We rent out flying equipment to farms, film crews and search teams. We need a battery quadcopter that is flown by its own live video picture and can lift a useful load. Hirers fly hard and crash often, and each unit goes out again the next morning. Our counter staff have hand tools but no soldering bench.

It will fly in dry weather, over dust and grass. Loads are strapped under the middle and leave from our launch stands. We supply the battery, strap and pad: six cells, 22.2 V, 8 Ah, 1.1 kg, XT90 socket. Our goggles work at 5.8 GHz and our handsets at 915 MHz.

Our spares must fit: control boards with M3 holes on a 30.5 mm square, motors with four M3 threads on a 19 mm circle, and propellers with a 5 mm bore. Some hirers bring 10 inch (254 mm) propellers, so the frame must take them. The size supplied is open.

| Need | Target |
|---|---|
| Yearly volume | 5,000 |
| Payload | 4 kg |
| Power, hovering with full load | 1,420 W at 22.2 V |
| Full thrust | at least 1.5 times loaded weight |
| Lift that the frame bears at each motor | 44 N |
| Mass without battery | at most 1.25 kg |
| Size with 10 inch propellers turning | at most 650 x 600 mm, 200 mm high |
| View clear of the supplied propellers | 40° to each side of the nose |
| Camera angle | level to 40° up |
| Hover time | 5 min loaded, 20 min unloaded |
| Change of a motor or arm | 15 min, no soldering |
| Cost to build, without battery | at most 500 dollars |

---

**What the load asks for**

1. **Weight and current.** I size for 1.0 kg of aircraft, 1.1 kg of battery and 4 kg of load: 6.1 kg, or 60 N. Each rotor then hovers at 15 N and must reach 22.5 N. The battery gives 1,420 / 22.2 = 64 A in the loaded hover. A hirer's 10 inch propeller can pull 44 N, and this sizes the frame.

**Where the rotors stand**

2. **A wide X on a 440 mm diagonal.** The motors stand 332 mm apart across and 289 mm along. This leaves 35 mm between the tips of 254 mm propellers, and 22 mm from a tip to the top plate. A square X on the same diagonal would let the supplied propellers into the picture 38° from the nose, short of the 40° wanted. The wide one keeps them out to 45°, and to 44° with the camera at 40° up.

**Propeller and motor**

3. **196 mm propellers with three blades.** A 254 mm propeller at 44 N needs 830 W in ideal air. At 63% efficiency that is 59 A, while the motor bears 40 A lastingly. The 196 mm one gives 25 N on 33 A, so 17,500 rpm stays within the motor's lasting rating. The price is a thirstier hover.

4. **Direct drive, 900 rpm/V.** At 22.2 V the motor would run free at 20,000 rpm; the propeller takes 17,500. One ampere gives 60 / (2π x 900) = 0.0106 N m, so 33 A gives 0.35 N m, against 0.42 N m lasting and 0.64 N m peak. The stator is 31 x 15 mm, with open windings for cooling.

5. **A bell that comes off by hand.** The 5 mm shaft slides in two 5 x 11 x 5 mm bearings, 15 mm apart between centres. One M3 screw below holds it, over a washer and an O-ring that preloads the bearings. Lift passes from the propeller nut through shaft, screw, washer, O-ring and lower bearing into a land in the base.

**A frame that shows its damage**

6. **Aluminium 7075-T6, not carbon laminate.** Carbon would save an estimated 80 g. Aluminium costs less, and an overloaded arm bends where the counter staff can see it, while laminate can split inside. The cost aim and the daily inspection decide.

7. **Four separate arms, 7 mm thick.** A one-piece frame would be lighter at the joints, but one crash would scrap all of it. Each arm is held by two M4 bolts between two 3 mm plates. Pockets in the underside take 9 cm³, or 26 g, out of each arm; solid arms would use up about 100 g more of the mass limit. A zigzag rib ties the side walls together against twist. At 99 mm from the motor, walls and skin without the rib give a section modulus of about 36 mm³: 44 x 99 / 36 = 121 MPa, against a yield of about 500 MPa. The pocket corners may reach an estimated 160 MPa.

8. **Closed plates between the arms.** The middle of both lower plates has only a shallow pocket, which leaves a 1 mm skin. Windows stay ahead of and behind the arms, because this middle bears the frame's twist.

**What fits in 27 mm**

9. **Eight posts, 27 mm high.** The rear corner of the 19 mm camera case swings at a radius of 13.1 mm, so it clears both plates by 0.4 mm. At the rear, spacers and transmitter take 17 mm; the 5.5 mm battery leads pass 3.2 mm above it.

10. **Two boards on silicone grommets.** The speed controller has four 60 A bridges. No two signal leads have the same plug, so none can be swapped.

11. **One tail holder for leads and antennas.** A pull on the battery plug ends at a tie on its bridge. The video antenna leans back 30°, which makes the aircraft 174 mm high; upright it would be 192 mm.

12. **A three-pole 60 A plug on every arm.** Motor leads run along the arm under a cover. A motor or arm comes away without soldering.

**Making it, 5,000 a year**

- Plates, arms and camera plates: drilled and routed from sheet, tumbled and anodised. Slots for square tabs need drilled corners. Pockets open to one face only, so the arms come in two hands.
- Posts, motor bases, bell caps, flux rings and shaft washers: turned. Bases and caps are then milled.
- Shafts: 20,000 a year justify cold heading. Steps become cones; the fits are ground after hardening.
- Propellers: moulded in polycarbonate from a central gate, with reamed bores.
- Tail holder: moulded in TPU with two side cores.
- Wire covers: sawn from extruded polycarbonate channel.
- Boards: FR4, ten layers for power and six for control.
- Bought: wound stators, magnets, bearings, plugs, capacitor, camera, transmitter, receiver, antennas and fasteners.

**Assembly and service**

1. Press the M4 nuts into the main plate; fit stack screws, posts, transmitter and receiver.
2. Lay the arms between the plates, pockets down, and bolt them from below.
3. Build the motors and screw them on from below.
4. Solder the power leads, fit both boards and tie down the capacitor.
5. Fit tail holder and camera, join the plugs, stick the wire covers on, close the top plate and screw on the video antenna.
6. Set the flight controller's burst limit; test direction, disarming and failsafe; fit the propellers last.

For a new arm, staff open one motor plug, peel off the wire cover, and undo four motor screws and two arm bolts.

**Check against the brief**

- Volume: the processes suit 5,000 a year.
- Payload 4 kg and thrust: to be tested. 4 x 25 = 100 N is 1.67 times the loaded weight, in bursts only.
- Hover power: to be tested. Ideal power is 850 W; at 63% it is 1,350 W. With the 1.15 kg estimated below and 16 W for the electronics it is about 1,415 W. That leaves no margin, so mass must come off or the propeller must grow a little, for which the view has room.
- 44 N at each motor: to be tested by proof load on the whole frame.
- Mass: sized at 1.0 kg. The parts add up to an estimated 1.15 kg, still under 1.25 kg; to be weighed. That would add about 4% to the loaded hover power.
- Size: met, 586 x 543 x 174 mm.
- Clear view: met, 44° at the worst camera angle.
- Camera angle: met, level to 40°.
- Hover time: to be tested. Loaded, 0.8 x 8 Ah / 64 A = 6 min. Unloaded, power falls to 1,420 x (2.1 / 6.1)^1.5 = 290 W, which gives about 29 min.
- Change of motor or arm: no soldering, met if spare motors are stocked with their plugs fitted; 15 minutes, to be tested.
- Spares and radios: met. M3 holes on a 30.5 mm square and a 19 mm circle, a 5 mm shaft for hubs 7 to 10 mm high, 5.8 GHz and 915 MHz. A spare speed controller must be stocked with its leads and plugs soldered on.
- Battery: the XT90 fits, but the battery isn't in the model yet. It is meant for the top plate, with the strap in the 5 mm above the stack screws; a trial fit has to show this.
- Cost: not costed. Aluminium sheet, headed shafts and moulded propellers and holder serve it. A priced parts list with labour has to show the 500 dollars.

Weak spots, which I accept except where I ask for a change:

- At 17,500 rpm the motors take 4 x 33 = 132 A, and up to 165 A in bursts, through a battery plug rated at 90 A, so this is for seconds only. A hirer's 10 inch propellers can ask for 59 A a motor, which is over the motor's lasting 40 A; the speed controller cuts back at 180 A in all. So the flight controller, which reads the total through the stack harness, is set to end those seconds by itself and then hold the total to 90 A, which still carries the 64 A loaded hover. Before release a heating test of plug and motors has to set the pause between bursts and the time of each. Full thrust lasts no longer than that. A spare flight controller needs the same setting before it flies.
- Lift passes through a 1 mm O-ring, so the bell rises slightly under load.
- The level lens stands 5.5 mm ahead of its side plates, so a nose crash can strike it first. It needs a bumper that stays out of the picture.
- Spare arms must be stocked in two hands.
- There are no legs and no strap slots: it lands on the heads of the arm bolts or on its load, whose strap goes round the lower plate between the arms.
- Protection against a short is missed: the model has no fuse. A crash can crush a battery lead against the aluminium and set grass alight, so before release the red lead needs one right behind the XT90. Still to be worked out are its rating, by test, its room beside the antenna, and a path for a pull on the plug that doesn't pass through it. It must open on a short but outlast every burst that the controllers allow, and it adds some mass.
- The motors are not sealed against rain or dust. The brief rules out rain but not dust, which can reach the 0.3 mm air gap through the open caps. This stays open until a run in dust shows how often they must be cleaned, or that the caps need a mesh.
- At 75 mm radius the blade rises 3.2 mm in 13.1 mm, a pitch of 115 mm. At 17,500 rpm that is 34 m/s, so this is a lifter, not a racer.

design.py (build123d, millimetres) builds the pieces and their assembly, and ends with product, the parts list, where each made piece names the folder of its shop programs. Its other words: bodies: what moves as one, the first standing still; joins: how the copies of a body hold; joints: a tree, each at 0 in the pose drawn; holds_by: the pair that keeps a setting, or hand, or load; cables: drawn only; order: each copy with the way it comes from, and how far; show: about six seconds of the product at work; yearly: how many are made in a year; spec: the ratings, loads, sizes and flows of such a product; drives: what moves each axis; tools: tool points with their payload; balances: it walks, flies, swims or balances. Part 1 of 2:

FILE: design.py
import math

from build123d import *


# ---- Frame. The nose points to -y. Corners are (x, y, radius); a half outline is mirrored about x = 0.
DIAGONAL = 440
MOTOR_BEARING = 41  # of a motor, seen from the centre
ARM_ANGLE = 36
MOTOR_X = DIAGONAL / 2 * math.cos(math.radians(MOTOR_BEARING))
MOTOR_Y = DIAGONAL / 2 * math.sin(math.radians(MOTOR_BEARING))
LOWER_T, ARM_T, MAIN_T, TOP_T, SIDE_T = 3, 7, 3, 2, 2.5
POST_D, POST_H = 5.5, 27
POST_TAP, POST_DRILL, POST_BAND = 7, 9.5, 3  # depth of thread and hole; unknurled band at each end
BUTTON_HEADS = {3: (5.7, 1.65, 2), 4: (7.6, 2.2, 2.5)}  # ISO 7380: across, high, key
M4_WASHER = (9, 4.3, 0.8)  # ISO 7089
Z_LOWER = BUTTON_HEADS[4][1] + M4_WASHER[2]  # it stands on the heads of the arm bolts
Z_ARM = Z_LOWER + LOWER_T
Z_MAIN = Z_ARM + ARM_T
Z_DECK = Z_MAIN + MAIN_T
Z_TOP = Z_DECK + POST_H
M2_CLEAR, M3_CLEAR, M4_CLEAR = 2.2, 3.2, 4.2
PRESS_NUT_D, PRESS_NUT_H = 8.5, 2
PRESS_NUT_HOLE, PRESS_NUT_SHANK, KNURL_BITE = 6, 2.5, 0.04
OUTER_BOLT = (25, 35)
INNER_BOLT = (7.5, 29)
TAIL_POST = (13.5, 114.5)
POST_ROWS = [(21, -92), (13, -47), (13, 47), TAIL_POST]
STACK_PITCH = 30.5  # standard flight stack, M3
ACCESS_D = 7  # for the key of the stack screws

TOP_OUTLINE = [(0, -93, 0), (5.8, -93, 7), (10, -101.5, 2), (21, -102, 8), (28.5, -91, 8), (20.6, -79, 6), (20.6, -61, 10),
               (22.6, -49, 12), (18.3, -36, 10), (18.3, 35, 4), (22, 41, 4), (22.2, 52, 4), (19, 58, 6), (14.3, 88, 20),
               (18.3, 104, 10), (18.3, 117, 1), (9.5, 123, 1), (4.8, 109.3, 3), (0, 109.3, 0)]
TOP_DIAMOND = [(0, -67.2, 1.1), (10.8, -58, 1.1), (0, -46.8, 1.1)]
TOP_WINDOWS = [[(2.5, -84.5, 2), (7.9, -92.3, 1.1), (11.8, -79, 2), (9, -73.5, 1.1)],
               [(2.3, -33.8, 1.1), (14, -33.8, 1.1), (2.3, -19.3, 1.1)],
               [(2.3, 20.5, 1.1), (14, 35, 1.1), (2.3, 35, 1.1)],
               [(4.8, 65, 3), (6.8, 55.5, 1.1), (11, 55.5, 1.1), (12.6, 60, 1.1), (8, 83.5, 1.1), (4.8, 83.5, 1.1)]]
LUG = [(22, 16, 8), (25, 25, 6), (31.5, 32, 4), (31.5, 38.5, 4)]  # round each outer arm bolt
MAIN_NOSE = [(0, -109.5, 0), (4, -109.5, 10), (9, -108.2, 1.2), (12, -111.8, 2), (19, -110, 8), (24.5, -99, 12), (25.6, -91, 2),
             (19, -83, 6), (19, -50, 6)]
MAIN_TAIL = [(18.5, 50, 6), (18.5, 119.5, 4), (0, 119.5, 0)]
MAIN_NOSE_WINDOW = [(0, -103, 0), (4, -103, 2), (9.6, -96, 1.5), (9.6, -91, 1.5), (0, -91, 0)]
MAIN_VENTS = [(-68, 12, 24), (76, 11, 24)]  # y, width, length; between the arms both plates are closed, to bear their twist
LOWER_END = [(24, 43, 4), (12, 37, 6), (0, 37, 0)]
SKIN_T = 1  # what is left over the pockets in the undersides of plates and arms
MIDDLE_POCKET = [(19, 10.5, 3), (10.5, 10.5, 3), (10.5, 20.5, 3), (0, 20.5, 0)]  # a quarter of it, between stack screws and arm roots
VENT_R = 4
TAB_PLAY, RELIEF_D = 0.25, 1.2  # drilled corners let the square tabs in
TOP_TABS = [(-65.5, 4), (-93.5, 6)]  # y, length
FOOT_TABS = [(-66, 7), (-84, 7)]
TIE_W, TIE_T, TIE_SLOT = 2.5, 1, (2.2, 4)

# Arm, about its motor: +x runs outward.
ARM_HALF_ROOT, ARM_HALF_NECK = 8, 6.5
ARM_PAD = [(-22, ARM_HALF_NECK, 20), (-12, 10.5, 3), (-9.5, 13.3, 1.5), (-5, 13.3, 1.5), (-2.5, 11, 2), (2.5, 11, 2), (5, 13.3, 1.5),
           (9, 13.3, 1.5), (11, 10.3, 2), (23, 7, 15), (28.5, 1.2, 1)]
ARM_WINDOW = [(13.5, -5.6, 1.6), (25, 0, 1.6), (13.5, 5.6, 1.6)]
ARM_BUTT, ARM_HEEL = 0.05, (10, 21.5, 4)  # left and right roots meet on the centre line
ARM_EYE = 8  # under the shaft screw
# Triangular pockets in the underside leave a zigzag rib, which bears the twist; the side walls thicken toward the solid root
ZIGZAG_START, ZIGZAG_PITCH, RIB_RUN, POCKET_R = -171, 12, 1.5, 1.6  # the rib's thickness is taken along the arm
ZIGZAG_HALVES = (4, 4.2, 4.5, 4.8, 5.1, 5.4, 5.6, 5.7, 5.6, 5.5, 5.4, 5.3, 5.3, 5.3)  # from the centre line to the wall at each turn
PAD_RECESS, PAD_T = [(-17, 6.5, 3), (-10, 10, 3), (11, 10, 3)], 3  # takes the heads of the motor screws
COVER_W, COVER_H, COVER_WALL, COVER_EDGE, COVER_L, COVER_AT = 10.4, 4.6, 1, 1.2, 72, -84.5
COVER_FLOOR, COVER_SLIT = 0.9, 2.4  # two lips carry the tape; the leads go in between them one by one

# ---- Motor 3115, 12 teeth and 14 poles; heights from the arm's top face.
MOTOR_PCD = 19  # standard motor foot, four M3
FOOT_H, FOOT_HUB_D, LOBE_W, FOOT_R = 5.5, 17, 7, 2.2
SHOULDER_D, TUBE_D, LAND_D, BASE_H = 15.4, 14, 9.6, 24
BEARING_BORE, BEARING_D, BEARING_W, BEARING_INNER = 5, 11, 5, 6.9  # 685-2Z
SEAT_BORE = BEARING_D - 0.01  # light press fit N7
JOURNAL_D = BEARING_BORE - 0.008  # sliding fit g6: the bell goes on and off by hand, and the O-ring preloads the bearings
Z_BEARINGS = (4, BASE_H - BEARING_W)
LEAD_IN, GLUE_PLAY = 0.3, 0.04
STATOR_D, STATOR_H, TEETH, TOOTH_W, YOKE_D, SHOE_T, SHOE_ANGLE = 31, 15, 12, 2.6, 17.4, 0.9, 23
Z_STATOR = BASE_H - STATOR_H
COIL_ROWS = [(9.1, 4.2, 1.6), (14.3, 6.4, 2.4)]  # radius, width, height of the end turns
BELL_D, RING_BORE, Z_RING, Z_RIM = 41, 38, 8, 26.5
POLES, MAGNET_W, AIR_GAP = 14, 4.5, 0.3
COMB_H, COMB_PLAY, SPIGOT_PRESS = 3, 0.06, 0.04  # the cap's teeth space the magnets, and its spigot is pressed into the ring
PUTTY_ANGLE, PUTTY_T, PUTTY_H = 8, 1, 3
RIM_H, Z_SPOKE, SPOKE_TOP_D, SPOKES, SPOKE_W = 1, 30.5, 36, 6, 3
Z_SLOPE = Z_RIM + RIM_H - LEAD_IN  # the spokes' slope starts below the rim's top, and breaks its edge
CAP_INSIDE_D, Z_CAP_INSIDE, Z_SPIGOT = 35, 28, BASE_H  # the magnets stop on the spigot
CAP_BORE = 5.5
SEAT_D, Z_SEAT, WINDOW_IN, WINDOW_R = 14, 33, 8, 1.6
GRIP_LINES, GRIP_DEPTH = 6, 0.3  # serrations that drive the propeller
ORING_CORD, ORING_SQUEEZED = 1, 0.82
Z_SHAFT, Z_SHAFT_END = Z_BEARINGS[0] - ORING_SQUEEZED, 50.6
COLLAR_D, SHAFT_PRESS, STUD_D, Z_PILOT, Z_THREAD = 7.2, 0.03, 5, 38, 39.6  # the collar backs the cap against the nut, and the ground pilot centres the propeller
STUD_PITCH, STEP_ANGLE, COLLAR_R = 0.8, 25, 0.3  # the shaft is headed: its steps are cones, its collar has round edges
NECK_D = STUD_D - 0.65 * STUD_PITCH  # the blank that the thread is rolled on
SHAFT_TAP, SHAFT_DRILL = 5.5, 8
CENTRE_HOLE = 1.6
WASHER_D, WASHER_T = 7.5, 1
LEAD_D, LEAD_PITCH, Z_LEAD = 2.3, 2.4, 2.1  # 18 AWG silicone wire
LEAD_OUT, SLEEVE_END, SLEEVE_WALL = 16, 33, 0.6  # from the motor's axis

PROP_D, BLADES, HUB_D, HUB_H, HUB_DRAFT, PROP_BORE = 196, 3, 15.6, 10, 1, 5  # reamed H7, for a standard M5 shaft
CORE_D, CORE_PCD, CORE_DEPTH, CORES = 2.2, 10.2, 7.5, 6  # the hub is cored from below
BLADE_EDGE = 0.9
CAMBER, EDGE_ROUND, ROOT_R = 0.05, 1.3, 1.5
# radius, leading edge, trailing edge, rise between them, height of the middle, thickness
BLADE_ROWS = [(4, 4.3, -4.7, 3.8, 4.6, 5), (12, 6.7, -6.9, 6.4, 4.7, 3.8), (20, 8.6, -8.8, 8.1, 4.8, 3.1), (30, 9.1, -9.4, 7.8, 5, 2.4),
              (45, 9.1, -9.2, 6.2, 5.2, 2), (60, 8.3, -8.1, 4.7, 5, 1.7), (75, 6.7, -6.4, 3.2, 4.6, 1.5), (87, 4.8, -4.5, 2.1, 4.2, 1.4),
              (94, 3.2, -3.4, 1.4, 3.9, 1.3), (PROP_D / 2, 0.4, -3, 0.7, 3.6, 1.3)]
AIRFOIL = [(0, 0), (0.1, 0.7), (0.33, 1), (0.6, 0.9), (0.85, 0.55), (1, 0)]  # along the chord, share of the thickness
NUT_FLANGE, NUT_AF, NUT_HEX, NUT_H = 11.8, 8, 5, 7.1  # standard DIN 6926 M5

# name, side in x and y, hand (1: anticlockwise from above), angle of the first blade
ROTORS = [("front right", -1, -1, 1, 30), ("front left", 1, -1, -1, 54), ("rear left", 1, 1, 1, 41), ("rear right", -1, 1, -1, 59)]

# ---- Motor plugs (MR60) and battery plug (XT90); x runs the way the plug goes in.
MR_W, MR_H, MR_PITCH, MR_SHROUD, MR_FLANGE, MR_BEAD, MR_HOOD = 20.6, 8.4, 6, 12.5, 2.5, 1.2, 11
# Standard XT90, with bevelled corners on the minus side; it bears the loaded hover
XT_W, XT_H, XT_PITCH, XT_SHROUD, XT_HOOD, XT_KEY = 21, 10.2, 11, 18, 11, 3
XT_FLANGE, XT_TONGUE, XT_PANEL = 2.2, (1.5, 8), (3, 14)
XT_PIN_D, XT_PIN_L, XT_DEPTH = 4.5, 10, 11.5  # standard 4.5 mm contacts of XT90
PLUG_NIP = 0.02  # by which every plug is larger than its socket
PIN_D, PIN_L, SOCKET_D = 3.5, 6.5, 4.3  # standard 3.5 mm contacts of MR60
CUP_L, SPIGOT_L, HOOD_GROW, PLUG_WALL, PLUG_DEPTH = 4.5, 2.5, 0.4, 0.9, 8
MR_KEY_Y = MR_PITCH / 2  # the key lies between two contacts
PLUG_POSES = {-1: (-148.5, 3.5, 0, 0, 0), 1: (-149, -1.5, 6, 3, 3.5)}  # front, rear: along the arm, aside, yaw, pitch, lift
XT_AT, XT_LEAN, XT_BACK = (-4.7, 135, Z_TOP + 32), -4, 29
BATTERY_LEAD_D = 5.5  # 10 AWG silicone wire

# ---- Stack
BOARD_T, BOARD_HOLE, M3_NUT_H = 1.6, 4, 2.4
GROMMET_D, GROMMET_LIP, SPACER_H = 6, 2, 3
Z_ESC = Z_DECK + M3_NUT_H + GROMMET_LIP
Z_FC = Z_ESC + BOARD_T + 2 * GROMMET_LIP + SPACER_H
ESC_OUTLINE = [(0, -28, 0), (20.5, -28, 3), (20.5, -21, 2), (23.8, -17.3, 1), (23.8, 17.3, 1), (20.5, 21, 2), (20.5, 29, 2),
               (18.6, 33, 2), (17, 41.5, 2), (0, 41.5, 0)]
PHASE_X, PHASE_YS = 21.3, (2.9, 8.7, 14.5)
# The battery leads are soldered on top, behind the inner arm nuts; over these the board's underside has no copper
BATTERY_PAD, BATTERY_LAND, CAPACITOR_PAD = (10, 37.4), (9, 7), (3.2, 35.5)
BATTERY_JOINT, BATTERY_BEAD = (9, BATTERY_PAD[1]), (7, 6.4, 4.5)
PHASE_HOLE = 1.5  # for the wires' ends, which are clipped to 1 mm under the board
BEAD_L, BEAD_W, BEAD_H = 4, 3.6, 3.6
FC_SIZE, FC_R = 39, 3
USB_Y, USB_W, USB_H, USB_L, USB_OUT = 5, 8.94, 3.26, 7.3, 1.5  # standard USB-C receptacle
SH_PITCH, SH_H, SH_L, SH_GRIP, WIRE_D = 1, 2.9, 4.25, 1.6, 0.9  # JST SH
FC_SOCKETS = {"stack": (5, -1), "camera": (-6.5, -1), "receiver": (-6, 1), "transmitter": (6.5, 1)}  # x, end
WAYS = {"stack": 8, "camera": 3, "receiver": 4, "transmitter": 5}  # no two leads have the same plug, so none can be swapped
CAPACITOR_D, CAPACITOR_L, CAPACITOR_Y, CAPACITOR_PITCH = 18, 15, 43.5, 7.5

# ---- Camera, standard 19 mm micro case; about its pivot, looking to -y.
CAMERA_W, CAMERA_FRONT, CAMERA_BACK, CAMERA_Y, CAMERA_TILT = 19, 3, 9, -98.5, 6
CAMERA_RANGE = [-28, 72]  # from main plate to top plate; it is flown between level and 40 degrees up, and set with the two screws slackened
SHIM_T, LENS_D, LENS_L, LENS_CAP_D, LENS_CAP_L = 0.3, 14, 18.5, 17.4, 7
LENS_CAP_STRETCH = 0.03
Z_CAMERA = Z_DECK + POST_H / 2
SIDE_X = CAMERA_W / 2 + SHIM_T  # inner face of the camera plates
SIDE_NOSE = [(-101, POST_H, 0), (-111.5, 15, 3), (-111.5, 9, 3), (-107.5, 0, 0)]  # y, height, radius
SIDE_BACK = [(-60, 0, 0), (-64, POST_H / 2, 8), (-60, POST_H, 0)]
SIDE_WINDOW = [(-88, 6, 3), (-70, 6, 3), (-70, 21, 3), (-88, 21, 3)]

# ---- Radios
VTX_L, VTX_W, VTX_H, VTX_Y, VTX_BODY, VTX_LID_X = 58.5, 30, 14, 76, 7, -13
VTX_PITCH = 20  # standard M2 transmitter pattern
FIN_PITCH, FIN_GAP, FAN_D, FAN_HUB_D = 5, 2.6, 22, 9
GUARD_T, GUARD_W, GUARD_RING, GUARD_SPOKES = 0.8, 0.8, 8, 6
LID_SEAM, SEAM_W = [(15, 59.5), (31, 69)], 0.6
Z_VTX = Z_DECK + SPACER_H
MMCX_Y, VTX_SOCKET_Y, Z_PORT = 3, 8, 3.8
RX_SIZE, RX_Y = (12, 18, 4), 103
DIPOLE_Y, Z_DIPOLE, DIPOLE_HALF, DIPOLE_D, DIPOLE_SWEEP, DIPOLE_TIP = 137, Z_DECK + 10, 80, 1.9, 8, (3.2, 17)
ANTENNA_L, ANTENNA_TILT, ANTENNA_D, RADOME_D, RADOME_L = 150, 30, 3.6, 14, 17
SMA_D, SMA_AF, SMA_NUT_H, SMA_STUD = 6.35, 8, 2, 8  # standard SMA, 1/4-36

# ---- Tail holder, moulded. Its faces lean away from the parting, which is level ahead of the knee and then follows the shelf's underside.
SHELF_AT, SHELF_T, SHELF_ENDS = (0, 125, Z_TOP - 4.2), 3, (119.2, 120)  # front face, and knee
HOLDER_D, HOLDER_PLAY, HOLDER_DRAFT, BORE_DRAFT = 10, 0.5, 1, 0.6
FIN_T, CLIP_X, CLIP_D, CLIP_L = 3.8, 24, 7, 5
FIN_ROWS = [(117, Z_DECK + 0.3, Z_TOP - 3.8), (DIPOLE_Y, Z_DIPOLE - 3.2, Z_DIPOLE + 3.2)]  # y, lower and upper edge
FIN_WINDOW = [(121, Z_DECK + 5, 1), (132, Z_DIPOLE, 1), (121, Z_DECK + 17, 1)]
CLIP_GAP, CLIP_SEAT = 1.3, 1.7  # the dipole's sleeve squeezes through the one and stays pinched in the other
DIPOLE_CENTRE, BAR_T, BAR_H, LUG_W, LUG_L, LUG_PLAY, NOTCH = (12, 6, 4.5), 2.5, 6, 2, 1.8, 0.2, 2.4
SLEEVE_NIP, WAIST_NIP, WAIST_L = 0.4, 0.3, 3  # the plates squeeze the sleeves, and a waist in each grips the post
HEX_PLAY, CHANNEL_END = 0.2, 128.5  # the antenna's socket lies in a channel under the shelf
LEAD_TIE_Y, TIED_LEAD_X, Z_OVER = 101, 3, Z_TOP - 4  # the battery leads pass over the transmitter to a bridge on the holder
BRIDGE_L, BRIDGE_T, BRIDGE_HALF, BRIDGE_GROOVE = 8, 4, 8.5, 1.2

UP = (Align.CENTER, Align.CENTER, Align.MIN)
DOWN = (Align.CENTER, Align.CENTER, Align.MAX)


# ---- Sketch helpers
def both_sides(points):
    return [(side * x, y) for x, y in points for side in (1, -1)]


def four(x, y):
    return [(sx * x, sy * y) for _, sx, sy, _, _ in ROTORS]


def flipped(corners, sx=1, sy=1):
    return [(sx * x, sy * y, r) for x, y, r in reversed(corners)]


def whole(half):
    """The outline of which this is the +x half."""
    return [c for c in half if c[0] or c[2]] + [c for c in flipped(half, sx=-1) if c[0]]


def rounded(corners):
    """A face with its normal up, through corners (x, y, radius)."""
    turn = sum(a[0] * b[1] - a[1] * b[0] for a, b in zip(corners, corners[1:] + corners[:1]))
    with BuildSketch() as outline:
        Polygon(*[c[:2] for c in corners[::1 if turn > 0 else -1]], align=None)
        for x, y, radius in corners:
            if radius:
                fillet(outline.vertices().sort_by_distance((x, y, 0))[0], radius)
    return outline.sketch


def profile(points):
    """A section (radius, z) to revolve about z."""
    return Plane.XZ * rounded([(r, z, 0) for r, z in points])


def on_arm(x, y, *radius):
    """A point of the frame, as the rear left arm has it."""
    local = Vector(x - MOTOR_X, y - MOTOR_Y).rotate(Axis.Z, -ARM_ANGLE)
    return (local.X, local.Y, *radius)


def arm_edge(x, side):
    """The frame's y of the arm's rear (1) or front (-1) edge, near its root."""
    slope = math.radians(ARM_ANGLE)
    return MOTOR_Y - (MOTOR_X - x) * math.tan(slope) + side * ARM_HALF_ROOT / math.cos(slope)


POSTS = both_sides(POST_ROWS)
ARM_BOLTS = four(*OUTER_BOLT) + four(*INNER_BOLT)
STACK = four(STACK_PITCH / 2, STACK_PITCH / 2)
VTX_HOLES = four(VTX_PITCH / 2, VTX_PITCH / 2)
MOTOR_HOLES = four(MOTOR_PCD / 2 / math.sqrt(2), MOTOR_PCD / 2 / math.sqrt(2))
TIE_X, TIE_Y = (CAPACITOR_D + TIE_T) / 2, CAPACITOR_Y + 10.5
TIED_W, Z_BRIDGE = 2 * TIED_LEAD_X + BATTERY_LEAD_D, Z_OVER - BATTERY_LEAD_D / 2 + BRIDGE_GROOVE


def slot_corners(tabs):
    return [(x + dx, y + dy) for at, length in tabs for x, y in both_sides([(SIDE_X + SIDE_T / 2, at)])
            for dx, dy in four((SIDE_T + TAB_PLAY) / 2, (length + TAB_PLAY) / 2)]


def tab_slots(tabs):
    with BuildSketch() as slots:
        for y, length in tabs:
            with Locations(*both_sides([(SIDE_X + SIDE_T / 2, y)])):
                Rectangle(SIDE_T + TAB_PLAY, length + TAB_PLAY)
    return slots.sketch


def tab_roots():
    return [(y + end * length / 2, z) for tabs, z in ((FOOT_TABS, 0), (TOP_TABS, POST_H)) for y, length in tabs for end in (-1, 1)]


# ---- Frame. Each plate's holes are listed by diameter; its sketch is what the cutter follows.
TOP_HOLES = {M3_CLEAR: POSTS, RELIEF_D: slot_corners(TOP_TABS)}
MAIN_HOLES = {M3_CLEAR: POSTS + STACK, PRESS_NUT_HOLE: ARM_BOLTS, M2_CLEAR: [(x, y + VTX_Y) for x, y in VTX_HOLES],
              RELIEF_D: slot_corners(FOOT_TABS)}
LOWER_HOLES = {M4_CLEAR: ARM_BOLTS, ACCESS_D: STACK}
ARM_HOLES = {M4_CLEAR: [on_arm(*OUTER_BOLT), on_arm(*INNER_BOLT)], M3_CLEAR: MOTOR_HOLES, ARM_EYE: [(0, 0)]}
SIDE_HOLES = {M2_CLEAR: [(CAMERA_Y, Z_CAMERA - Z_DECK)], RELIEF_D: tab_roots()}


def top_sketch():
    with BuildSketch() as plate:
        add(rounded(whole(TOP_OUTLINE)))
        add(rounded(whole(TOP_DIAMOND)), mode=Mode.SUBTRACT)
        for window in TOP_WINDOWS:
            add([rounded(window), rounded(flipped(window, sx=-1))], mode=Mode.SUBTRACT)
        add(tab_slots(TOP_TABS), mode=Mode.SUBTRACT)
    return plate.sketch


def main_sketch():
    with BuildSketch() as plate:
        add(rounded(whole(MAIN_NOSE + flipped(LUG, sy=-1) + LUG + MAIN_TAIL)))
        add(rounded(whole(MAIN_NOSE_WINDOW)), mode=Mode.SUBTRACT)
        for y, width, length in MAIN_VENTS:
            with Locations((0, y)):
                RectangleRounded(width, length, VENT_R, mode=Mode.SUBTRACT)
        with Locations(*both_sides([(TIE_X, TIE_Y)])):
            SlotOverall(TIE_SLOT[1], TIE_SLOT[0], rotation=90, mode=Mode.SUBTRACT)
        add(tab_slots(FOOT_TABS), mode=Mode.SUBTRACT)
    return plate.sketch


def lower_sketch():
    return rounded(whole(flipped(LUG + LOWER_END, sy=-1) + LUG + LOWER_END))


def arm_sketch():
    lug_x = LUG[2][0]
    root = [(lug_x, arm_edge(lug_x, -1), 1.6), (*LUG[2][:2], 3), LUG[1], ARM_HEEL, (ARM_BUTT, ARM_HEEL[1], 1), (ARM_BUTT, arm_edge(ARM_BUTT, 1), 1)]
    with BuildSketch() as arm:
        add(rounded([on_arm(*corner) for corner in root] + ARM_PAD + flipped(ARM_PAD, sy=-1)))
        add(rounded(ARM_WINDOW), mode=Mode.SUBTRACT)
    return arm.sketch


def side_sketch():
    with BuildSketch() as plate:
        add(rounded(SIDE_NOSE + SIDE_BACK))
        for y, length in FOOT_TABS:
            with Locations((y, 0)):
                Rectangle(length, MAIN_T - TAB_PLAY, align=(Align.CENTER, Align.MAX))
        for y, length in TOP_TABS:
            with Locations((y, POST_H)):
                Rectangle(length, TOP_T - TAB_PLAY, align=(Align.CENTER, Align.MIN))
        add(rounded(SIDE_WINDOW), mode=Mode.SUBTRACT)
    return plate.sketch


def middle_pockets():
    """Pockets are listed by the thickness that they leave."""
    return {SKIN_T: [rounded(whole(flipped(MIDDLE_POCKET, sy=-1) + MIDDLE_POCKET))]}


def arm_pockets():
    turns = [(ZIGZAG_START + k * ZIGZAG_PITCH, (-1) ** k * half) for k, half in enumerate(ZIGZAG_HALVES)]
    bays = [rounded([(x0 + RIB_RUN, y0, POCKET_R), (x1, y1, POCKET_R), (x2 - RIB_RUN, y2, POCKET_R)])
            for (x0, y0), (x1, y1), (x2, y2) in zip(turns, turns[1:], turns[2:])]
    return {SKIN_T: bays, PAD_T: [rounded(PAD_RECESS + flipped(PAD_RECESS, sy=-1))]}


def flat_piece(sketch, thickness, holes, pockets=None):
    with BuildPart() as plate:
        extrude(sketch, amount=thickness)
        for floor, outlines in (pockets or {}).items():
            for outline in outlines:
                extrude(outline, amount=thickness - floor, mode=Mode.SUBTRACT)
        for d, places in holes.items():
            with Locations(*places):
                Hole(d / 2)
    return plate.part


def make_top_plate():
    return flat_piece(top_sketch(), TOP_T, TOP_HOLES)


def make_main_plate():
    return flat_piece(main_sketch(), MAIN_T, MAIN_HOLES, middle_pockets())


def make_lower_plate():
    return flat_piece(lower_sketch(), LOWER_T, LOWER_HOLES, middle_pockets())


def make_arm():
    """Front right and rear left."""
    return flat_piece(arm_sketch(), ARM_T, ARM_HOLES, arm_pockets())


def make_mirrored_arm():
    """Front left and rear right: all four have their pockets below."""
    with BuildPart() as arm:
        add(make_arm())
        mirror(about=Plane.XZ, mode=Mode.REPLACE)
    return arm.part


def make_camera_plate():
    return flat_piece(side_sketch(), SIDE_T, SIDE_HOLES)


def make_post():
    """Knurled between its bands; drawn plain"""
    with BuildPart() as post:
        Cylinder(POST_D / 2, POST_H, align=UP)
        chamfer(post.edges().filter_by(GeomType.CIRCLE), LEAD_IN)
        for end in (Plane.XY.offset(POST_H), Plane(Plane.XY.origin, z_dir=(0, 0, -1))):
            with Locations(end):
                Cylinder(1.5, POST_TAP, align=DOWN, mode=Mode.SUBTRACT)  # M3
                Cylinder(1.25, POST_DRILL, align=DOWN, mode=Mode.SUBTRACT)
    return post.part


def cover_section():
    inner, slit = COVER_W / 2 - COVER_WALL, COVER_SLIT / 2
    half = [(inner, COVER_FLOOR), (slit, COVER_FLOOR), (slit, 0), (COVER_W / 2, 0), (COVER_W / 2, COVER_H - COVER_EDGE), (COVER_W / 2 - COVER_EDGE, COVER_H)]
    half_inside = [(inner - COVER_EDGE / 2, COVER_H - COVER_WALL), (inner, COVER_H - COVER_WALL - COVER_EDGE / 2)]
    return half + [(-y, z) for y, z in half[::-1]] + [(-y, z) for y, z in half_inside[::-1]] + half_inside


def make_wire_cover():
    with BuildPart() as cover:
        with BuildSketch(Plane.YZ):
            Polygon(*cover_section(), align=None)
        extrude(amount=COVER_L / 2, both=True)
    return cover.part


def shelf_plane():
    """The face that the antenna's socket is screwed to; z runs up the antenna."""
    return Plane(Pos(SHELF_AT) * Rot(-ANTENNA_TILT, 0, 0))


def underside(y):
    """Height of the shelf's underside, whose plane passes through the dipole."""
    return Z_DIPOLE + (DIPOLE_Y - y) * math.tan(math.radians(ANTENNA_TILT))


def drafted(start, end, low, high, parting):
    """A wall's section (across, z), thickest where it crosses the parting, whose heights at both faces are given."""
    lean = math.tan(math.radians(HOLDER_DRAFT))
    first, second = [[(face + inward * lean * abs(z - level), z) for z in (low, level, high)] for face, inward, level in zip((start, end), (1, -1), parting)]
    return first[::-1] + second


Z_PARTING, BAR_Y = underside(SHELF_ENDS[1]), DIPOLE_Y - DIPOLE_CENTRE[1] / 2
FIN_WAY = Vector(CLIP_X - TAIL_POST[0], DIPOLE_Y - TAIL_POST[1])


def fin_window():
    """What a side core takes out of the fin on +x."""
    with BuildPart() as window:
        extrude(Plane.YZ.offset(CLIP_X + CLIP_L / 2) * rounded(FIN_WINDOW), amount=TAIL_POST[0] - CLIP_X - CLIP_L / 2, taper=HOLDER_DRAFT)
        split(bisect_by=Plane((*TAIL_POST, 0), z_dir=FIN_WAY.cross(Vector(0, 0, 1))).offset(-FIN_T / 2 - HOLDER_PLAY))
    return window.part


def clip_slot():
    """Seat, throat and flared mouth of the clip on +x, from the same side core."""
    with BuildPart() as slot:
        with BuildSketch(Plane.YZ.offset(CLIP_X + CLIP_L / 2)), Locations((DIPOLE_Y, Z_DIPOLE)):
            Circle(CLIP_SEAT / 2)
            mouth = [(0, CLIP_GAP / 2), (DIPOLE_D * 0.75, CLIP_GAP / 2), (CLIP_D / 2 + HOLDER_PLAY, DIPOLE_D * 0.85)]
            Polygon(*[(y, -z) for y, z in mouth], *mouth[::-1], align=None)
        extrude(amount=-CLIP_L - HOLDER_PLAY)
    return slot.part


def socket_channel():
    """Takes the hexagon of the antenna's socket between its flanks, so that it can't turn."""
    with BuildPart() as channel:
        with BuildSketch(Plane.XY.offset(underside(CHANNEL_END) - 1)), Locations((0, CHANNEL_END)):
            Rectangle(SMA_AF + 2 * HEX_PLAY, CHANNEL_END - SHELF_ENDS[0] + 1, align=(Align.CENTER, Align.MAX))
        extrude(amount=POST_H / 2, taper=BORE_DRAFT)
        split(bisect_by=shelf_plane().offset(-SHELF_T), keep=Keep.BOTTOM)
    return channel.part


def shelf_blank():
    """From the sleeves down to the bar"""
    (x, y), (front, knee) = TAIL_POST, SHELF_ENDS
    crest, back = Z_TOP - 1, drafted(0, BAR_Y, Z_DIPOLE, Z_TOP - 1, [underside(BAR_Y)] * 2)[4:]
    with BuildPart() as shelf:
        with BuildSketch(Plane.YZ):
            Polygon((y, crest), (y, Z_PARTING), (knee, Z_PARTING), *back, align=None)
        extrude(amount=x, both=True)
        extrude(Plane.XY.offset(Z_DIPOLE) * rounded(whole([(0, front, 0), (x - 7, front, 2), (x - 3, y + 0.5, 0), (x, y + 3, 0), (SMA_AF, BAR_Y + 1, 0), (0, BAR_Y + 1, 0)])),
                amount=crest - Z_DIPOLE, taper=HOLDER_DRAFT, mode=Mode.INTERSECT)
        split(bisect_by=shelf_plane(), keep=Keep.BOTTOM)
    return shelf.part


def make_tail_holder():
    """Two sleeves for the rear posts carry the antenna's shelf, the battery leads' bridge and, on two fins, the dipole. In the frame's coordinates."""
    x, y = TAIL_POST
    low, high = Z_DECK - SLEEVE_NIP / 2, Z_TOP + SLEEVE_NIP / 2
    waist, flare = (POST_D - WAIST_NIP) / 2, math.tan(math.radians(BORE_DRAFT))
    mouth = waist + flare * (Z_PARTING - WAIST_L - low)
    front, back = LEAD_TIE_Y - BRIDGE_L / 2, LEAD_TIE_Y + BRIDGE_L / 2
    bar_low, bar_high = Z_DIPOLE - DIPOLE_CENTRE[2] / 2, Z_DIPOLE - DIPOLE_CENTRE[2] / 2 + BAR_H
    clip_y, lug_x = DIPOLE_Y - CLIP_D / 2, (DIPOLE_CENTRE[0] + LUG_PLAY) / 2
    with BuildPart() as holder:
        revolve(Pos(x, y) * profile([(0, high), (0, low), *drafted(0, HOLDER_D / 2, low, high, [Z_PARTING] * 2)[3:]]), Axis((x, y, 0), (0, 0, 1)))
        for row, lower, upper in FIN_ROWS:
            middle = x + (row - y) * FIN_WAY.X / FIN_WAY.Y
            with BuildSketch(Plane.XZ.offset(-row)):
                Polygon(*drafted(middle - FIN_T / 2, middle + FIN_T / 2, lower, upper, [underside(row)] * 2), align=None)
        loft(ruled=True)
        add(fin_window(), mode=Mode.SUBTRACT)
        with BuildSketch(Plane.YZ.offset(CLIP_X)):
            with Locations((DIPOLE_Y, Z_DIPOLE)):
                Circle(CLIP_D / 2)
            Polygon(*drafted(clip_y - LEAD_IN, 0, Z_DIPOLE - CLIP_D / 2, Z_DIPOLE + CLIP_D / 2, [underside(clip_y - LEAD_IN)] * 2)[:3],
                    (DIPOLE_Y, Z_DIPOLE - CLIP_D / 2), (DIPOLE_Y, Z_DIPOLE + CLIP_D / 2), align=None)
        extrude(amount=CLIP_L / 2, both=True)
        add(clip_slot(), mode=Mode.SUBTRACT)
        with BuildSketch(Plane.YZ):  # bar from fin to fin, which the dipole's centre lies against
            Polygon(*drafted(BAR_Y - BAR_T, BAR_Y, bar_low, bar_high, [underside(BAR_Y - BAR_T), underside(BAR_Y)]), align=None)
        extrude(amount=CLIP_X - CLIP_L / 2 + HOLDER_PLAY)
        with BuildSketch(Plane.YZ.offset(lug_x)):  # a lug on each side of that centre
            Polygon(*drafted(BAR_Y - 1, BAR_Y + LUG_L, bar_low, bar_high, [Z_DIPOLE, underside(BAR_Y + LUG_L)]), align=None)
        extrude(amount=LUG_W)
        mirror(about=Plane.YZ)
        with Locations((0, BAR_Y, Z_DIPOLE + NOTCH / 2)):  # the dipole's lead goes in from below
            Box(NOTCH, 3 * BAR_T, BAR_H, align=DOWN, mode=Mode.SUBTRACT)
        add(shelf_blank())
        add(socket_channel(), mode=Mode.SUBTRACT)
        with Locations(shelf_plane()):
            Cylinder((SMA_D + HOLDER_PLAY) / 2, 2 * SHELF_T + 1, mode=Mode.SUBTRACT)
        with BuildSketch(Plane.XY.offset(Z_BRIDGE)):  # bridge, with slots for the tie; it stands only 2 mm to each side of the parting
            add(rounded(whole([(0, front, 0), (BRIDGE_HALF, front, 2), (x + 1, y - 3, 0), (x - 3.5, y - 1, 0), (TIED_W / 2 + 1, back, 2), (0, back, 0)])))
            with Locations(*both_sides([((TIED_W + TIE_T) / 2, LEAD_TIE_Y)])):
                Rectangle(TIE_T + HOLDER_PLAY, TIE_W + HOLDER_PLAY, mode=Mode.SUBTRACT)
        extrude(amount=-BRIDGE_T)
        with Locations(*both_sides([(TIED_LEAD_X, LEAD_TIE_Y)])), Locations((0, 0, Z_OVER)):  # grooves for the leads
            Cylinder(BATTERY_LEAD_D / 2, BRIDGE_L + 2, rotation=(90, 0, 0), mode=Mode.SUBTRACT)
        bore = profile([(0, low), (mouth + LEAD_IN, low), (mouth, low + LEAD_IN), (waist, Z_PARTING - WAIST_L), (waist, Z_PARTING),
                        (waist + flare * (high - Z_PARTING), high), (0, high)])
        for place in both_sides([TAIL_POST]):
            revolve(Pos(place) * bore, Axis((*place, 0), (0, 0, 1)), mode=Mode.SUBTRACT)
    return holder.part


# ---- Motor
def foot_sketch():
    with BuildSketch() as foot:
        Circle(FOOT_HUB_D / 2)
        for angle in (45, -45):
            SlotCenterToCenter(MOTOR_PCD, LOBE_W, rotation=angle)
        fillet([v for v in foot.vertices() if abs(Vector(v).length - FOOT_HUB_D / 2) < 0.01], FOOT_R)
    return foot.sketch


def make_motor_base():
    seat, land, tube, c = SEAT_BORE / 2, LAND_D / 2, (TUBE_D - GLUE_PLAY) / 2, LEAD_IN
    lower, upper = Z_BEARINGS[0] + BEARING_W, Z_BEARINGS[1]
    with BuildPart() as base:
        extrude(foot_sketch(), amount=FOOT_H)
        revolve(profile([(0, FOOT_H), (SHOULDER_D / 2, FOOT_H), (SHOULDER_D / 2, Z_STATOR), (tube, Z_STATOR), (tube, BASE_H - c),
                         (tube - c, BASE_H), (0, BASE_H)]), Axis.Z)
        revolve(profile([(0, 0), (seat + c, 0), (seat, c), (seat, lower), (land, lower), (land, upper), (seat, upper), (seat, BASE_H - c),
                         (seat + c, BASE_H), (0, BASE_H)]), Axis.Z, mode=Mode.SUBTRACT)
        with Locations(*MOTOR_HOLES):
            Hole(1.5)  # M3
    return base.part


def sector(inner, outer, angle):
    with BuildSketch() as piece:
        Polygon((0, 0), *[(2 * outer, side * 2 * outer * math.tan(math.radians(angle / 2))) for side in (-1, 1)], align=None)
        Circle(outer, mode=Mode.INTERSECT)
        Circle(inner, mode=Mode.SUBTRACT)
    return piece.sketch


def make_stator_core():
    with BuildPart() as core:
        with BuildSketch(Plane.XY.offset(Z_STATOR)):
            Circle(YOKE_D / 2)
            with PolarLocations(0, TEETH):
                Rectangle(STATOR_D / 2 - SHOE_T / 2, TOOTH_W, align=(Align.MIN, Align.CENTER))
                add(sector(STATOR_D / 2 - SHOE_T, STATOR_D / 2, SHOE_ANGLE))
            Circle(TUBE_D / 2, mode=Mode.SUBTRACT)
        extrude(amount=STATOR_H)
    return core.part


def make_winding():
    """Twelve coils, the ring of wire that links them, and the joint of the three leads."""
    middle = Z_STATOR + STATOR_H / 2
    with BuildPart() as coil:
        for radius, width, turns in COIL_ROWS:
            with BuildSketch(Plane.YZ.offset(radius)), Locations((0, middle)):
                RectangleRounded(width, STATOR_H + 2 * turns, 0.45 * width)
        loft()
        with Locations((0, 0, middle)):
            Box(STATOR_D, TOOTH_W, STATOR_H, mode=Mode.SUBTRACT)
    with BuildPart() as winding:
        with PolarLocations(0, TEETH):
            add(coil.part)
        revolve(profile([(11, FOOT_H + 0.8), (13, FOOT_H + 0.8), (13, FOOT_H + 2.2), (11, FOOT_H + 2.2)]), Axis.Z)
        with BuildSketch(Plane.YZ.offset(-LEAD_OUT)), Locations((0, Z_LEAD)):
            SlotOverall(3 * LEAD_PITCH + 0.4, LEAD_D + 0.4)
        extrude(amount=5.5)
        with Locations((-12, 0, Z_LEAD)):
            Box(2.4, 2 * LEAD_PITCH, FOOT_H + 1.2 - Z_LEAD, align=UP)
    return winding.part


def make_lead_sleeve():
    with BuildPart() as sleeve:
        with BuildSketch(Plane.YZ.offset(-SLEEVE_END)), Locations((0, Z_LEAD)):
            SlotOverall(3 * LEAD_PITCH + 0.4 + 2 * SLEEVE_WALL, LEAD_D + 0.4 + 2 * SLEEVE_WALL)
            SlotOverall(3 * LEAD_PITCH + 0.4, LEAD_D + 0.4, mode=Mode.SUBTRACT)
        extrude(amount=SLEEVE_END - LEAD_OUT + 2)
    return sleeve.part


def window_sketch(outer):
    """The opening between two spokes, about +x, out to that radius."""
    with BuildSketch() as window:
        add(sector(WINDOW_IN, outer, 360 / SPOKES))
        for side in (-1, 1):
            Rectangle(4 * outer, SPOKE_W, rotation=side * 180 / SPOKES, mode=Mode.SUBTRACT)
        fillet(window.vertices(), WINDOW_R)
    return window.sketch


def make_bell_cap():
    bore, spigot, inside, c = CAP_BORE / 2, (RING_BORE + SPIGOT_PRESS) / 2, CAP_INSIDE_D / 2, LEAD_IN
    tips = Z_SPIGOT - COMB_H
    with BuildPart() as cap:
        revolve(profile([(bore + c, Z_CAP_INSIDE), (inside, Z_CAP_INSIDE), (inside, tips),
                         (spigot - c, tips), (spigot, tips + c), (spigot, Z_RIM), (BELL_D / 2, Z_RIM), (BELL_D / 2, Z_SLOPE),
                         (SPOKE_TOP_D / 2, Z_SPOKE), (SEAT_D / 2, Z_SPOKE), (SEAT_D / 2, Z_SEAT), (bore, Z_SEAT), (bore, Z_CAP_INSIDE + c)]), Axis.Z)
        with BuildSketch(Plane.XY.offset(Z_SPIGOT)), PolarLocations(spigot, POLES):  # a slot for each magnet
            Rectangle(RING_BORE - CAP_INSIDE_D + 2, MAGNET_W + COMB_PLAY)
        extrude(amount=-COMB_H, mode=Mode.SUBTRACT)
        with BuildSketch(Plane.XY.offset(Z_RIM + RIM_H)), PolarLocations(0, SPOKES):  # the spokes stand above the rim
            add(window_sketch(BELL_D / 2 + 3))
        extrude(amount=Z_SPOKE - Z_RIM, mode=Mode.SUBTRACT)
        with Locations(*[Rot(0, 0, k * 180 / GRIP_LINES) * Pos(0, 0, Z_SEAT) * Rot(45, 0, 0) for k in range(GRIP_LINES)]):
            Box(SEAT_D + 1, GRIP_DEPTH * math.sqrt(2), GRIP_DEPTH * math.sqrt(2), mode=Mode.SUBTRACT)
    return cap.part


def make_flux_ring():
    bore, c = RING_BORE / 2, LEAD_IN
    with BuildPart() as ring:
        revolve(profile([(bore, Z_RING), (BELL_D / 2 - c, Z_RING), (BELL_D / 2, Z_RING + c), (BELL_D / 2, Z_RIM), (bore + c, Z_RIM), (bore, Z_RIM - c)]), Axis.Z)
    return ring.part


def make_magnet():
    with BuildPart() as magnet:
        with BuildSketch():
            add(sector(STATOR_D / 2 + AIR_GAP, (RING_BORE - GLUE_PLAY) / 2, 360 / POLES))
            Rectangle(BELL_D, MAGNET_W, mode=Mode.INTERSECT)
        extrude(amount=STATOR_H)
    return magnet.part


def make_putty():
    """A dab in the ring between two magnets. Each bell is spun and gets one in each of two planes, where it is light, until it meets G6.3."""
    with BuildPart() as putty:
        extrude(sector(RING_BORE / 2 - PUTTY_T, RING_BORE / 2, PUTTY_ANGLE), amount=PUTTY_H)
    return putty.part


def step_length(wide, narrow):
    """Of the cone between two diameters of the shaft."""
    return (wide - narrow) / 2 / math.tan(math.radians(STEP_ANGLE))


def make_shaft():
    journal, seat, neck, stud, c = JOURNAL_D / 2, (CAP_BORE + SHAFT_PRESS) / 2, NECK_D / 2, STUD_D / 2, LEAD_IN
    with BuildPart() as shaft:
        revolve(profile([(0, Z_SHAFT), (journal - c, Z_SHAFT), (journal, Z_SHAFT + c), (journal, BASE_H), (COLLAR_D / 2, BASE_H), (COLLAR_D / 2, Z_CAP_INSIDE),
                         (seat, Z_CAP_INSIDE), (seat, Z_SEAT - c - step_length(2 * seat, JOURNAL_D)), (journal, Z_SEAT - c), (journal, Z_PILOT),
                         (neck, Z_PILOT + step_length(JOURNAL_D, NECK_D)), (neck, Z_THREAD), (stud, Z_THREAD),
                         (stud, Z_SHAFT_END - 0.5), (stud - 0.5, Z_SHAFT_END), (0, Z_SHAFT_END)]), Axis.Z)
        fillet(shaft.edges().filter_by(GeomType.CIRCLE).group_by(SortBy.RADIUS)[-1], COLLAR_R)
        with Locations((0, 0, Z_SHAFT)):
            Cylinder(1.5, SHAFT_TAP, align=UP, mode=Mode.SUBTRACT)  # M3
            Cylinder(1.25, SHAFT_DRILL, align=UP, mode=Mode.SUBTRACT)
        with Locations((0, 0, Z_SHAFT_END)):
            Cone(0, CENTRE_HOLE * math.tan(math.radians(30)), CENTRE_HOLE, align=DOWN, mode=Mode.SUBTRACT)
    return shaft.part


def make_sleeve(outside, bore, height):
    """Washers, spacers and bearing rings."""
    with BuildPart() as sleeve:
        Cylinder(outside / 2, height, align=UP)
        Hole(bore / 2)
    return sleeve.part


def make_shaft_washer():
    return make_sleeve(WASHER_D, M3_CLEAR, WASHER_T)


def make_o_ring():
    with BuildPart() as ring:
        Torus((BEARING_BORE + ORING_CORD) / 2, ORING_CORD / 2)
    return ring.part


# ---- Propeller
def blade_line(row, hand, side):
    """Points from the leading to the trailing edge on a blade's upper (1), middle (0) or lower (-1) surface."""
    radius, lead, trail, rise, height, thick = row
    return [Vector(radius, hand * (lead + s * (trail - lead)),
                   height + rise * (0.5 - s) + 4 * s * (1 - s) * CAMBER * (lead - trail) + side * (BLADE_EDGE + share * (thick - BLADE_EDGE)) / 2)
            for s, share in AIRFOIL]


def blade_section(row, hand):
    along = [s for s, _ in AIRFOIL]
    upper = Edge.make_spline(blade_line(row, hand, 1), parameters=along)
    lower = Edge.make_spline(blade_line(row, hand, -1)[::-1], parameters=[1 - s for s in along[::-1]])
    tail, nose = [Edge.make_spline([a @ 1, b @ 0], [(a % 1) * EDGE_ROUND, (b % 0) * EDGE_ROUND], parameters=[0, 1], scale=False)
                  for a, b in ((upper, lower), (lower, upper))]
    return Face(Wire([upper, tail, lower, nose]))

def make_propeller(hand):
    with BuildPart() as blade:
        loft([blade_section(row, hand) for row in BLADE_ROWS])
    draft = math.tan(math.radians(HUB_DRAFT))
    with BuildPart() as propeller:
        Cone(HUB_D / 2, HUB_D / 2 - HUB_H * draft, HUB_H, align=UP, rotation=(0, 0, 180 / BLADES))
        with PolarLocations(0, BLADES):
            add(blade.part)
        hub = propeller.faces().filter_by(GeomType.CONE)[0]
        fillet([edge for root in hub.inner_wires() for edge in root.edges()], ROOT_R)
        Hole(PROP_BORE / 2)
        with PolarLocations(CORE_PCD / 2, CORES, start_angle=180 / CORES):
            Cone(CORE_D / 2, CORE_D / 2 - CORE_DEPTH * draft, CORE_DEPTH, align=UP, mode=Mode.SUBTRACT)
    return propeller.part


def make_propeller_ccw():
    return make_propeller(1)


def make_propeller_cw():
    return make_propeller(-1)


# ---- Standard fasteners
def make_button_screw(d, length):
    across, high, key = BUTTON_HEADS[d]
    with BuildPart() as screw:
        with BuildSketch(Plane.XZ):
            with BuildLine():
                Polyline((0.7 * key, high), (0, high), (0, -length), (0.38 * d, -length), (d / 2, 0.12 * d - length), (d / 2, 0), (across / 2, 0), (across / 2, 0.15 * high))
                RadiusArc((across / 2, 0.15 * high), (0.7 * key, high), -0.6 * across)
            make_face()
        revolve(axis=Axis.Z)
        with BuildSketch(Plane.XY.offset(high)):
            RegularPolygon(key / 2, 6, major_radius=False)
        extrude(amount=-0.65 * high, mode=Mode.SUBTRACT)
    return screw.part


def make_m2_screw(length):
    """ISO 7045 pan head."""
    with BuildPart() as screw:
        Cylinder(2, 1.6, align=UP)
        fillet(screw.edges().sort_by(Axis.Z)[-1], 0.8)
        Cylinder(1, length, align=DOWN)
        with Locations((0, 0, 1.6)):
            Box(2, 0.5, 1, align=DOWN, mode=Mode.SUBTRACT)
            Box(0.5, 2, 1, align=DOWN, mode=Mode.SUBTRACT)
    return screw.part


def make_nut(d, flats, hexagon, height=0, flange=0):
    """A hexagon nut; with a height it has a locking collar, with a flange a washer face."""
    with BuildPart() as nut:
        with BuildSketch():
            RegularPolygon(flats / 2, 6, major_radius=False)
        extrude(amount=hexagon)
        Cone(0.48 * flats + 1.7 * hexagon, 0.48 * flats, hexagon, align=UP, mode=Mode.INTERSECT)
        if height:
            Cylinder(0.47 * flats, height, align=UP)
            fillet(nut.edges().sort_by(Axis.Z)[-1], 0.1 * flats)
            with Locations((0, 0, height)):  # the nylon ring lies below the rolled lip
                Cylinder(d / 2 + 0.04 * flats, 0.4, align=DOWN, mode=Mode.SUBTRACT)
        if flange:
            revolve(profile([(0, 0), (flange / 2, 0), (flange / 2, 0.8), (0.45 * flats, 1.9), (0, 1.9)]), Axis.Z)
        Hole(d / 2)
    return nut.part


def make_press_nut():
    with BuildPart() as nut:
        Cylinder(PRESS_NUT_D / 2, PRESS_NUT_H, align=UP)
        chamfer(nut.edges().sort_by(Axis.Z)[-1], LEAD_IN)
        Cylinder((PRESS_NUT_HOLE + KNURL_BITE) / 2, PRESS_NUT_SHANK, align=DOWN)
        with Locations((0, 0, PRESS_NUT_H)):
            CounterSinkHole(2, 2 + LEAD_IN, counter_sink_angle=90)  # M4
    return nut.part


def make_grommet():
    with BuildPart() as grommet:
        Cylinder(BOARD_HOLE / 2, BOARD_T, align=UP)
        with Locations((0, 0, -GROMMET_LIP), (0, 0, BOARD_T)):
            Cylinder(GROMMET_D / 2, GROMMET_LIP, align=UP)
        Hole(1.5)
    return grommet.part


# ---- Power plugs. Each shroud has its hood's side on x = 0 and reaches toward +x; the hood reaches toward -x.
def plug_section(width, height, x, inset=0):
    with BuildSketch(Plane.YZ.offset(x)) as section:
        RectangleRounded(width - 2 * inset, height - 2 * inset, 0.36 * height - inset)
    return section.sketch


def pin_places(pitch, count):
    return [(k - (count - 1) / 2) * pitch for k in range(count)]


def pin_holes(pitch, count, d=PIN_D):
    with BuildSketch(Plane.YZ) as holes, Locations(*[(y, 0) for y in pin_places(pitch, count)]):
        Circle(d / 2)
    return holes.sketch


def make_motor_plug():
    with BuildPart() as shroud:
        extrude(plug_section(MR_W, MR_H, 0), amount=MR_SHROUD)
        extrude(plug_section(MR_W + HOOD_GROW, MR_H + HOOD_GROW, 0), amount=MR_BEAD)
        extrude(plug_section(MR_W, MR_H, 0, PLUG_WALL), amount=-SPIGOT_L)
        extrude(plug_section(MR_W, MR_H, MR_SHROUD, PLUG_WALL), amount=-PLUG_DEPTH, mode=Mode.SUBTRACT)
        extrude(pin_holes(MR_PITCH, 3), amount=MR_SHROUD, both=True, mode=Mode.SUBTRACT)
        with Locations((MR_SHROUD - 6, MR_KEY_Y, MR_H / 2 - PLUG_WALL)):  # the key that stops it going in reversed
            Box(10, 1.2, 1.6)
    return shroud.part


def battery_section(x, grow=0):
    half, high, key = XT_W / 2 + grow, XT_H / 2 + grow, XT_KEY + 0.6 * grow
    side = [(half, high, 0.5), (key - half, high, 0.8), (-half, high - key, 0.8)]
    return Plane.YZ.offset(x) * rounded(side + flipped(side, sy=-1))


def hood_tongues():
    """Where the battery plug's hood reaches over the flange, on both faces."""
    reach, width = XT_TONGUE
    with BuildPart() as tongues:
        for side in (-1, 1):
            with BuildSketch(Plane.XY.offset(side * XT_H / 2)):
                add(rounded([(0, -width / 2 - reach, 0), (reach, 1 - width / 2, 2), (reach, width / 2 - 1, 2), (0, width / 2 + reach, 0)]))
            extrude(amount=side * HOOD_GROW)
    return tongues.part


def make_battery_plug():
    with BuildPart() as shroud:
        extrude(battery_section(0), amount=XT_SHROUD)
        extrude(battery_section(0, HOOD_GROW), amount=XT_FLANGE)
        extrude(battery_section(0, -PLUG_WALL), amount=-SPIGOT_L)
        extrude(battery_section(XT_SHROUD, -PLUG_WALL), amount=-XT_DEPTH, mode=Mode.SUBTRACT)
        extrude(pin_holes(XT_PITCH, 2, XT_PIN_D), amount=XT_SHROUD, both=True, mode=Mode.SUBTRACT)
        add(hood_tongues(), mode=Mode.SUBTRACT)
        with Locations(*[(XT_FLANGE + XT_PANEL[0], XT_KEY / 2, side * XT_H / 2) for side in (-1, 1)]):  # sunken grip
            Box(*XT_PANEL, 0.5, mode=Mode.SUBTRACT)
    return shroud.part


def make_battery_hood():
    with BuildPart() as hood:
        extrude(battery_section(0, HOOD_GROW), amount=-XT_HOOD)
        extrude(battery_section(0, -PLUG_WALL), amount=-XT_HOOD, mode=Mode.SUBTRACT)
        add(hood_tongues())
        with Locations(*[(2 - XT_HOOD + 2.2 * k, XT_KEY / 4, side * (XT_H / 2 + HOOD_GROW)) for k in range(3) for side in (-1, 1)]):  # finger grooves
            Box(1.2, 0.55 * XT_W, 0.6, mode=Mode.SUBTRACT)
    return hood.part


def make_motor_socket():
    with BuildPart() as socket:
        extrude(plug_section(MR_W + HOOD_GROW, MR_H + HOOD_GROW, 0), amount=MR_FLANGE)
        extrude(plug_section(MR_W, MR_H, 0, PLUG_WALL), amount=-SPIGOT_L)
        extrude(plug_section(MR_W, MR_H, MR_FLANGE, PLUG_WALL - PLUG_NIP / 2), amount=7.8)
        extrude(pin_holes(MR_PITCH, 3, SOCKET_D), amount=MR_SHROUD, both=True, mode=Mode.SUBTRACT)
        with Locations((MR_FLANGE + 5, -MR_KEY_Y, MR_H / 2 - PLUG_WALL)):  # keyway
            Box(10, 1.4, 1.8, mode=Mode.SUBTRACT)
    return socket.part


def make_motor_hood():
    width, height, length = MR_W + 2 * HOOD_GROW, MR_H + 2 * HOOD_GROW, MR_HOOD
    with BuildPart() as hood:
        extrude(plug_section(width, height, 0), amount=-length)
        fillet(hood.faces().sort_by(Axis.X)[0].edges(), 0.8)
        extrude(plug_section(width - 2 * HOOD_GROW, height - 2 * HOOD_GROW, 0, PLUG_WALL), amount=-length, mode=Mode.SUBTRACT)
        with Locations(*[(2.5 - length + 2 * k, 0, side * height / 2) for k in range(3) for side in (-1, 1)]):  # finger grooves
            Box(0.8, 0.55 * width, 0.6, mode=Mode.SUBTRACT)
    return hood.part


def make_contact(length, d=PIN_D, bore=0):
    """A gilded contact from its solder end: a pin, or a socket with a bore for it."""
    with BuildPart() as contact:
        with BuildSketch(Plane.YZ.offset(-CUP_L)):
            Circle(d / 2)
        extrude(amount=CUP_L + length)
        if bore:
            with BuildSketch(Plane.YZ.offset(length)):
                Circle(PIN_D / 2)
            extrude(amount=-bore, mode=Mode.SUBTRACT)
    return contact.part


# ---- Boards and what is soldered to them
PHASE_PADS = [(sx * PHASE_X, sy * y) for _, sx, sy, _, _ in ROTORS for y in PHASE_YS]
STACK_HOLES = {BOARD_HOLE: STACK}
LEAD_HOLES = {PHASE_HOLE: PHASE_PADS}


def esc_sketch():
    return rounded(whole(ESC_OUTLINE))


def fc_sketch():
    return rounded([(x, y, FC_R) for x, y in four(FC_SIZE / 2, FC_SIZE / 2)])


def make_speed_controller():
    return flat_piece(esc_sketch(), BOARD_T, STACK_HOLES | LEAD_HOLES)


def make_flight_controller():
    return flat_piece(fc_sketch(), BOARD_T, STACK_HOLES)


def make_solder_bead(length, width, height):
    with BuildPart() as bead:
        Box(length, width, height, align=UP)
        fillet(bead.edges().filter_by(Axis.Z) + bead.edges().group_by(Axis.Z)[-1], 0.42 * width)
    return bead.part


def sh_tongue(ways, nip=0):
    """What a plug puts into its socket, whose mouth is on x = 0 and faces +x."""
    with BuildPart() as tongue, Locations((0, 0, SH_H / 2)):
        Box(3, ways * SH_PITCH + 0.8 + nip, 1.8 + nip, align=(Align.MAX, Align.CENTER, Align.CENTER))
    return tongue.part


def make_sh_socket(ways):
    with BuildPart() as socket:
        Box(SH_L, ways * SH_PITCH + 2, SH_H, align=(Align.MAX, Align.CENTER, Align.MIN))
        add(sh_tongue(ways), mode=Mode.SUBTRACT)
    return socket.part


def make_sh_plug(ways):
    with BuildPart() as plug:
        add(sh_tongue(ways, PLUG_NIP))
        with Locations((0, 0, SH_H / 2)):
            Box(SH_GRIP, ways * SH_PITCH + 2, 2.4, align=(Align.MIN, Align.CENTER, Align.CENTER))
    return plug.part


def make_usb_socket():
    with BuildPart() as socket:
        with BuildSketch(Plane.YZ), Locations((0, USB_H / 2)):
            RectangleRounded(USB_W, USB_H, 1.3)
        extrude(amount=-USB_L)
        with BuildSketch(Plane.YZ), Locations((0, USB_H / 2)):
            RectangleRounded(8.34, 2.56, 1)
            Rectangle(6.7, 0.7, mode=Mode.SUBTRACT)
        extrude(amount=-6.2, mode=Mode.SUBTRACT)
    return socket.part


def make_capacitor():
    with BuildPart() as can:
        Cylinder(CAPACITOR_D / 2, CAPACITOR_L, align=UP)
        fillet(can.edges().filter_by(GeomType.CIRCLE), 0.8)
        with Locations((0, 0, 2.5)):
            Torus(CAPACITOR_D / 2 + 0.4, 0.8, mode=Mode.SUBTRACT)
    return can.part


def make_tie(d, centres, width, thickness):
    """Over rounds of diameter d, and round a strip of the piece that they lie on, whose top is z = 0."""
    with BuildSketch() as bundle:
        with Locations(*centres):
            Circle(d / 2)
        height = centres[0][1]
        with Locations((0, -thickness)):
            Rectangle(width, thickness + height, align=(Align.CENTER, Align.MIN))
        if width > d:
            with Locations((0, height)):
                Rectangle(width - d, d)
    with BuildPart() as tie:
        with BuildSketch(Plane.XZ):
            offset(bundle.sketch, TIE_T)
            add(bundle.sketch, mode=Mode.SUBTRACT)
        extrude(amount=TIE_W / 2, both=True)
        with Locations((0, 0, -thickness)):
            Box(4.5, 4.5, 3.5, align=DOWN)
    return tie.part


def make_cable_tie():
    """Holds the capacitor alone to the main plate"""
    return make_tie(CAPACITOR_D, [(0, CAPACITOR_D / 2)], CAPACITOR_D, MAIN_T)


def make_lead_tie():
    """Draws both battery leads into the grooves of the holder's bridge: a pull on the plug ends here"""
    return make_tie(BATTERY_LEAD_D, both_sides([(TIED_LEAD_X, Z_OVER - Z_BRIDGE)]), TIED_W, BRIDGE_T)


# ---- Camera
def lens_plane(ahead):
    return Plane.XZ.offset(ahead)


CAMERA_PORT = Pos(0, CAMERA_BACK, 2) * Rot(0, 0, 90)


def make_camera():
    with BuildPart() as camera:
        with BuildSketch(lens_plane(-CAMERA_BACK)):
            RectangleRounded(CAMERA_W, CAMERA_W, 1.5)
        extrude(amount=CAMERA_BACK + CAMERA_FRONT)
        chamfer(camera.faces().sort_by(Axis.Y)[0].edges(), 0.8)
        with Locations(*[(0, y, CAMERA_W / 2) for y in (1, 4.5)]):  # ribs of the case
            Box(CAMERA_W - 5, 1.5, 0.8, mode=Mode.SUBTRACT)
        with BuildSketch(lens_plane(CAMERA_FRONT)):  # lens holder, with the light sensor above it
            Circle(LENS_D / 2)
            with Locations((0, 6.3)):
                Circle(2.4)
        extrude(amount=2.5)
        with BuildSketch(lens_plane(CAMERA_FRONT + 2.5)):  # knurled lock ring
            Circle(LENS_D / 2 + 0.6)
            with PolarLocations(LENS_D / 2 + 0.8, 20):
                Circle(0.6, mode=Mode.SUBTRACT)
        extrude(amount=2)
        with BuildSketch(lens_plane(CAMERA_FRONT)):  # M12 lens
            Circle(6)
        extrude(amount=LENS_L - CAMERA_FRONT)
        with BuildSketch(lens_plane(LENS_L)):
            Circle(LENS_D / 2)
        extrude(amount=-LENS_CAP_L)
        with Locations(*[Plane((side * CAMERA_W / 2, 0, 0), z_dir=(side, 0, 0)) for side in (-1, 1)]):
            Cylinder(1, 4.5, align=DOWN, mode=Mode.SUBTRACT)  # M2
        add(sh_tongue(WAYS["camera"]).moved(CAMERA_PORT), mode=Mode.SUBTRACT)
    return camera.part


def make_lens_cap():
    radius, bore = LENS_CAP_D / 2, LENS_D / 2 * (1 - LENS_CAP_STRETCH)
    with BuildPart() as cap:
        revolve(profile([(bore, 1.2 - LENS_CAP_L), (radius, 1.2 - LENS_CAP_L), (radius, 0.9), (radius - 0.3, 1.2), (radius - 1.4, 1.2),
                         (radius - 1.6, 0.9), (0, 0.9), (0, 0), (bore, 0)]), Axis.Z)
    return cap.part


# ---- Radios
VTX_PORT = Pos(VTX_L / 2, VTX_SOCKET_Y, Z_PORT - SH_H / 2)
RX_PORT = Pos(-RX_SIZE[0] / 2, -4, 0.5) * Rot(0, 0, 180)
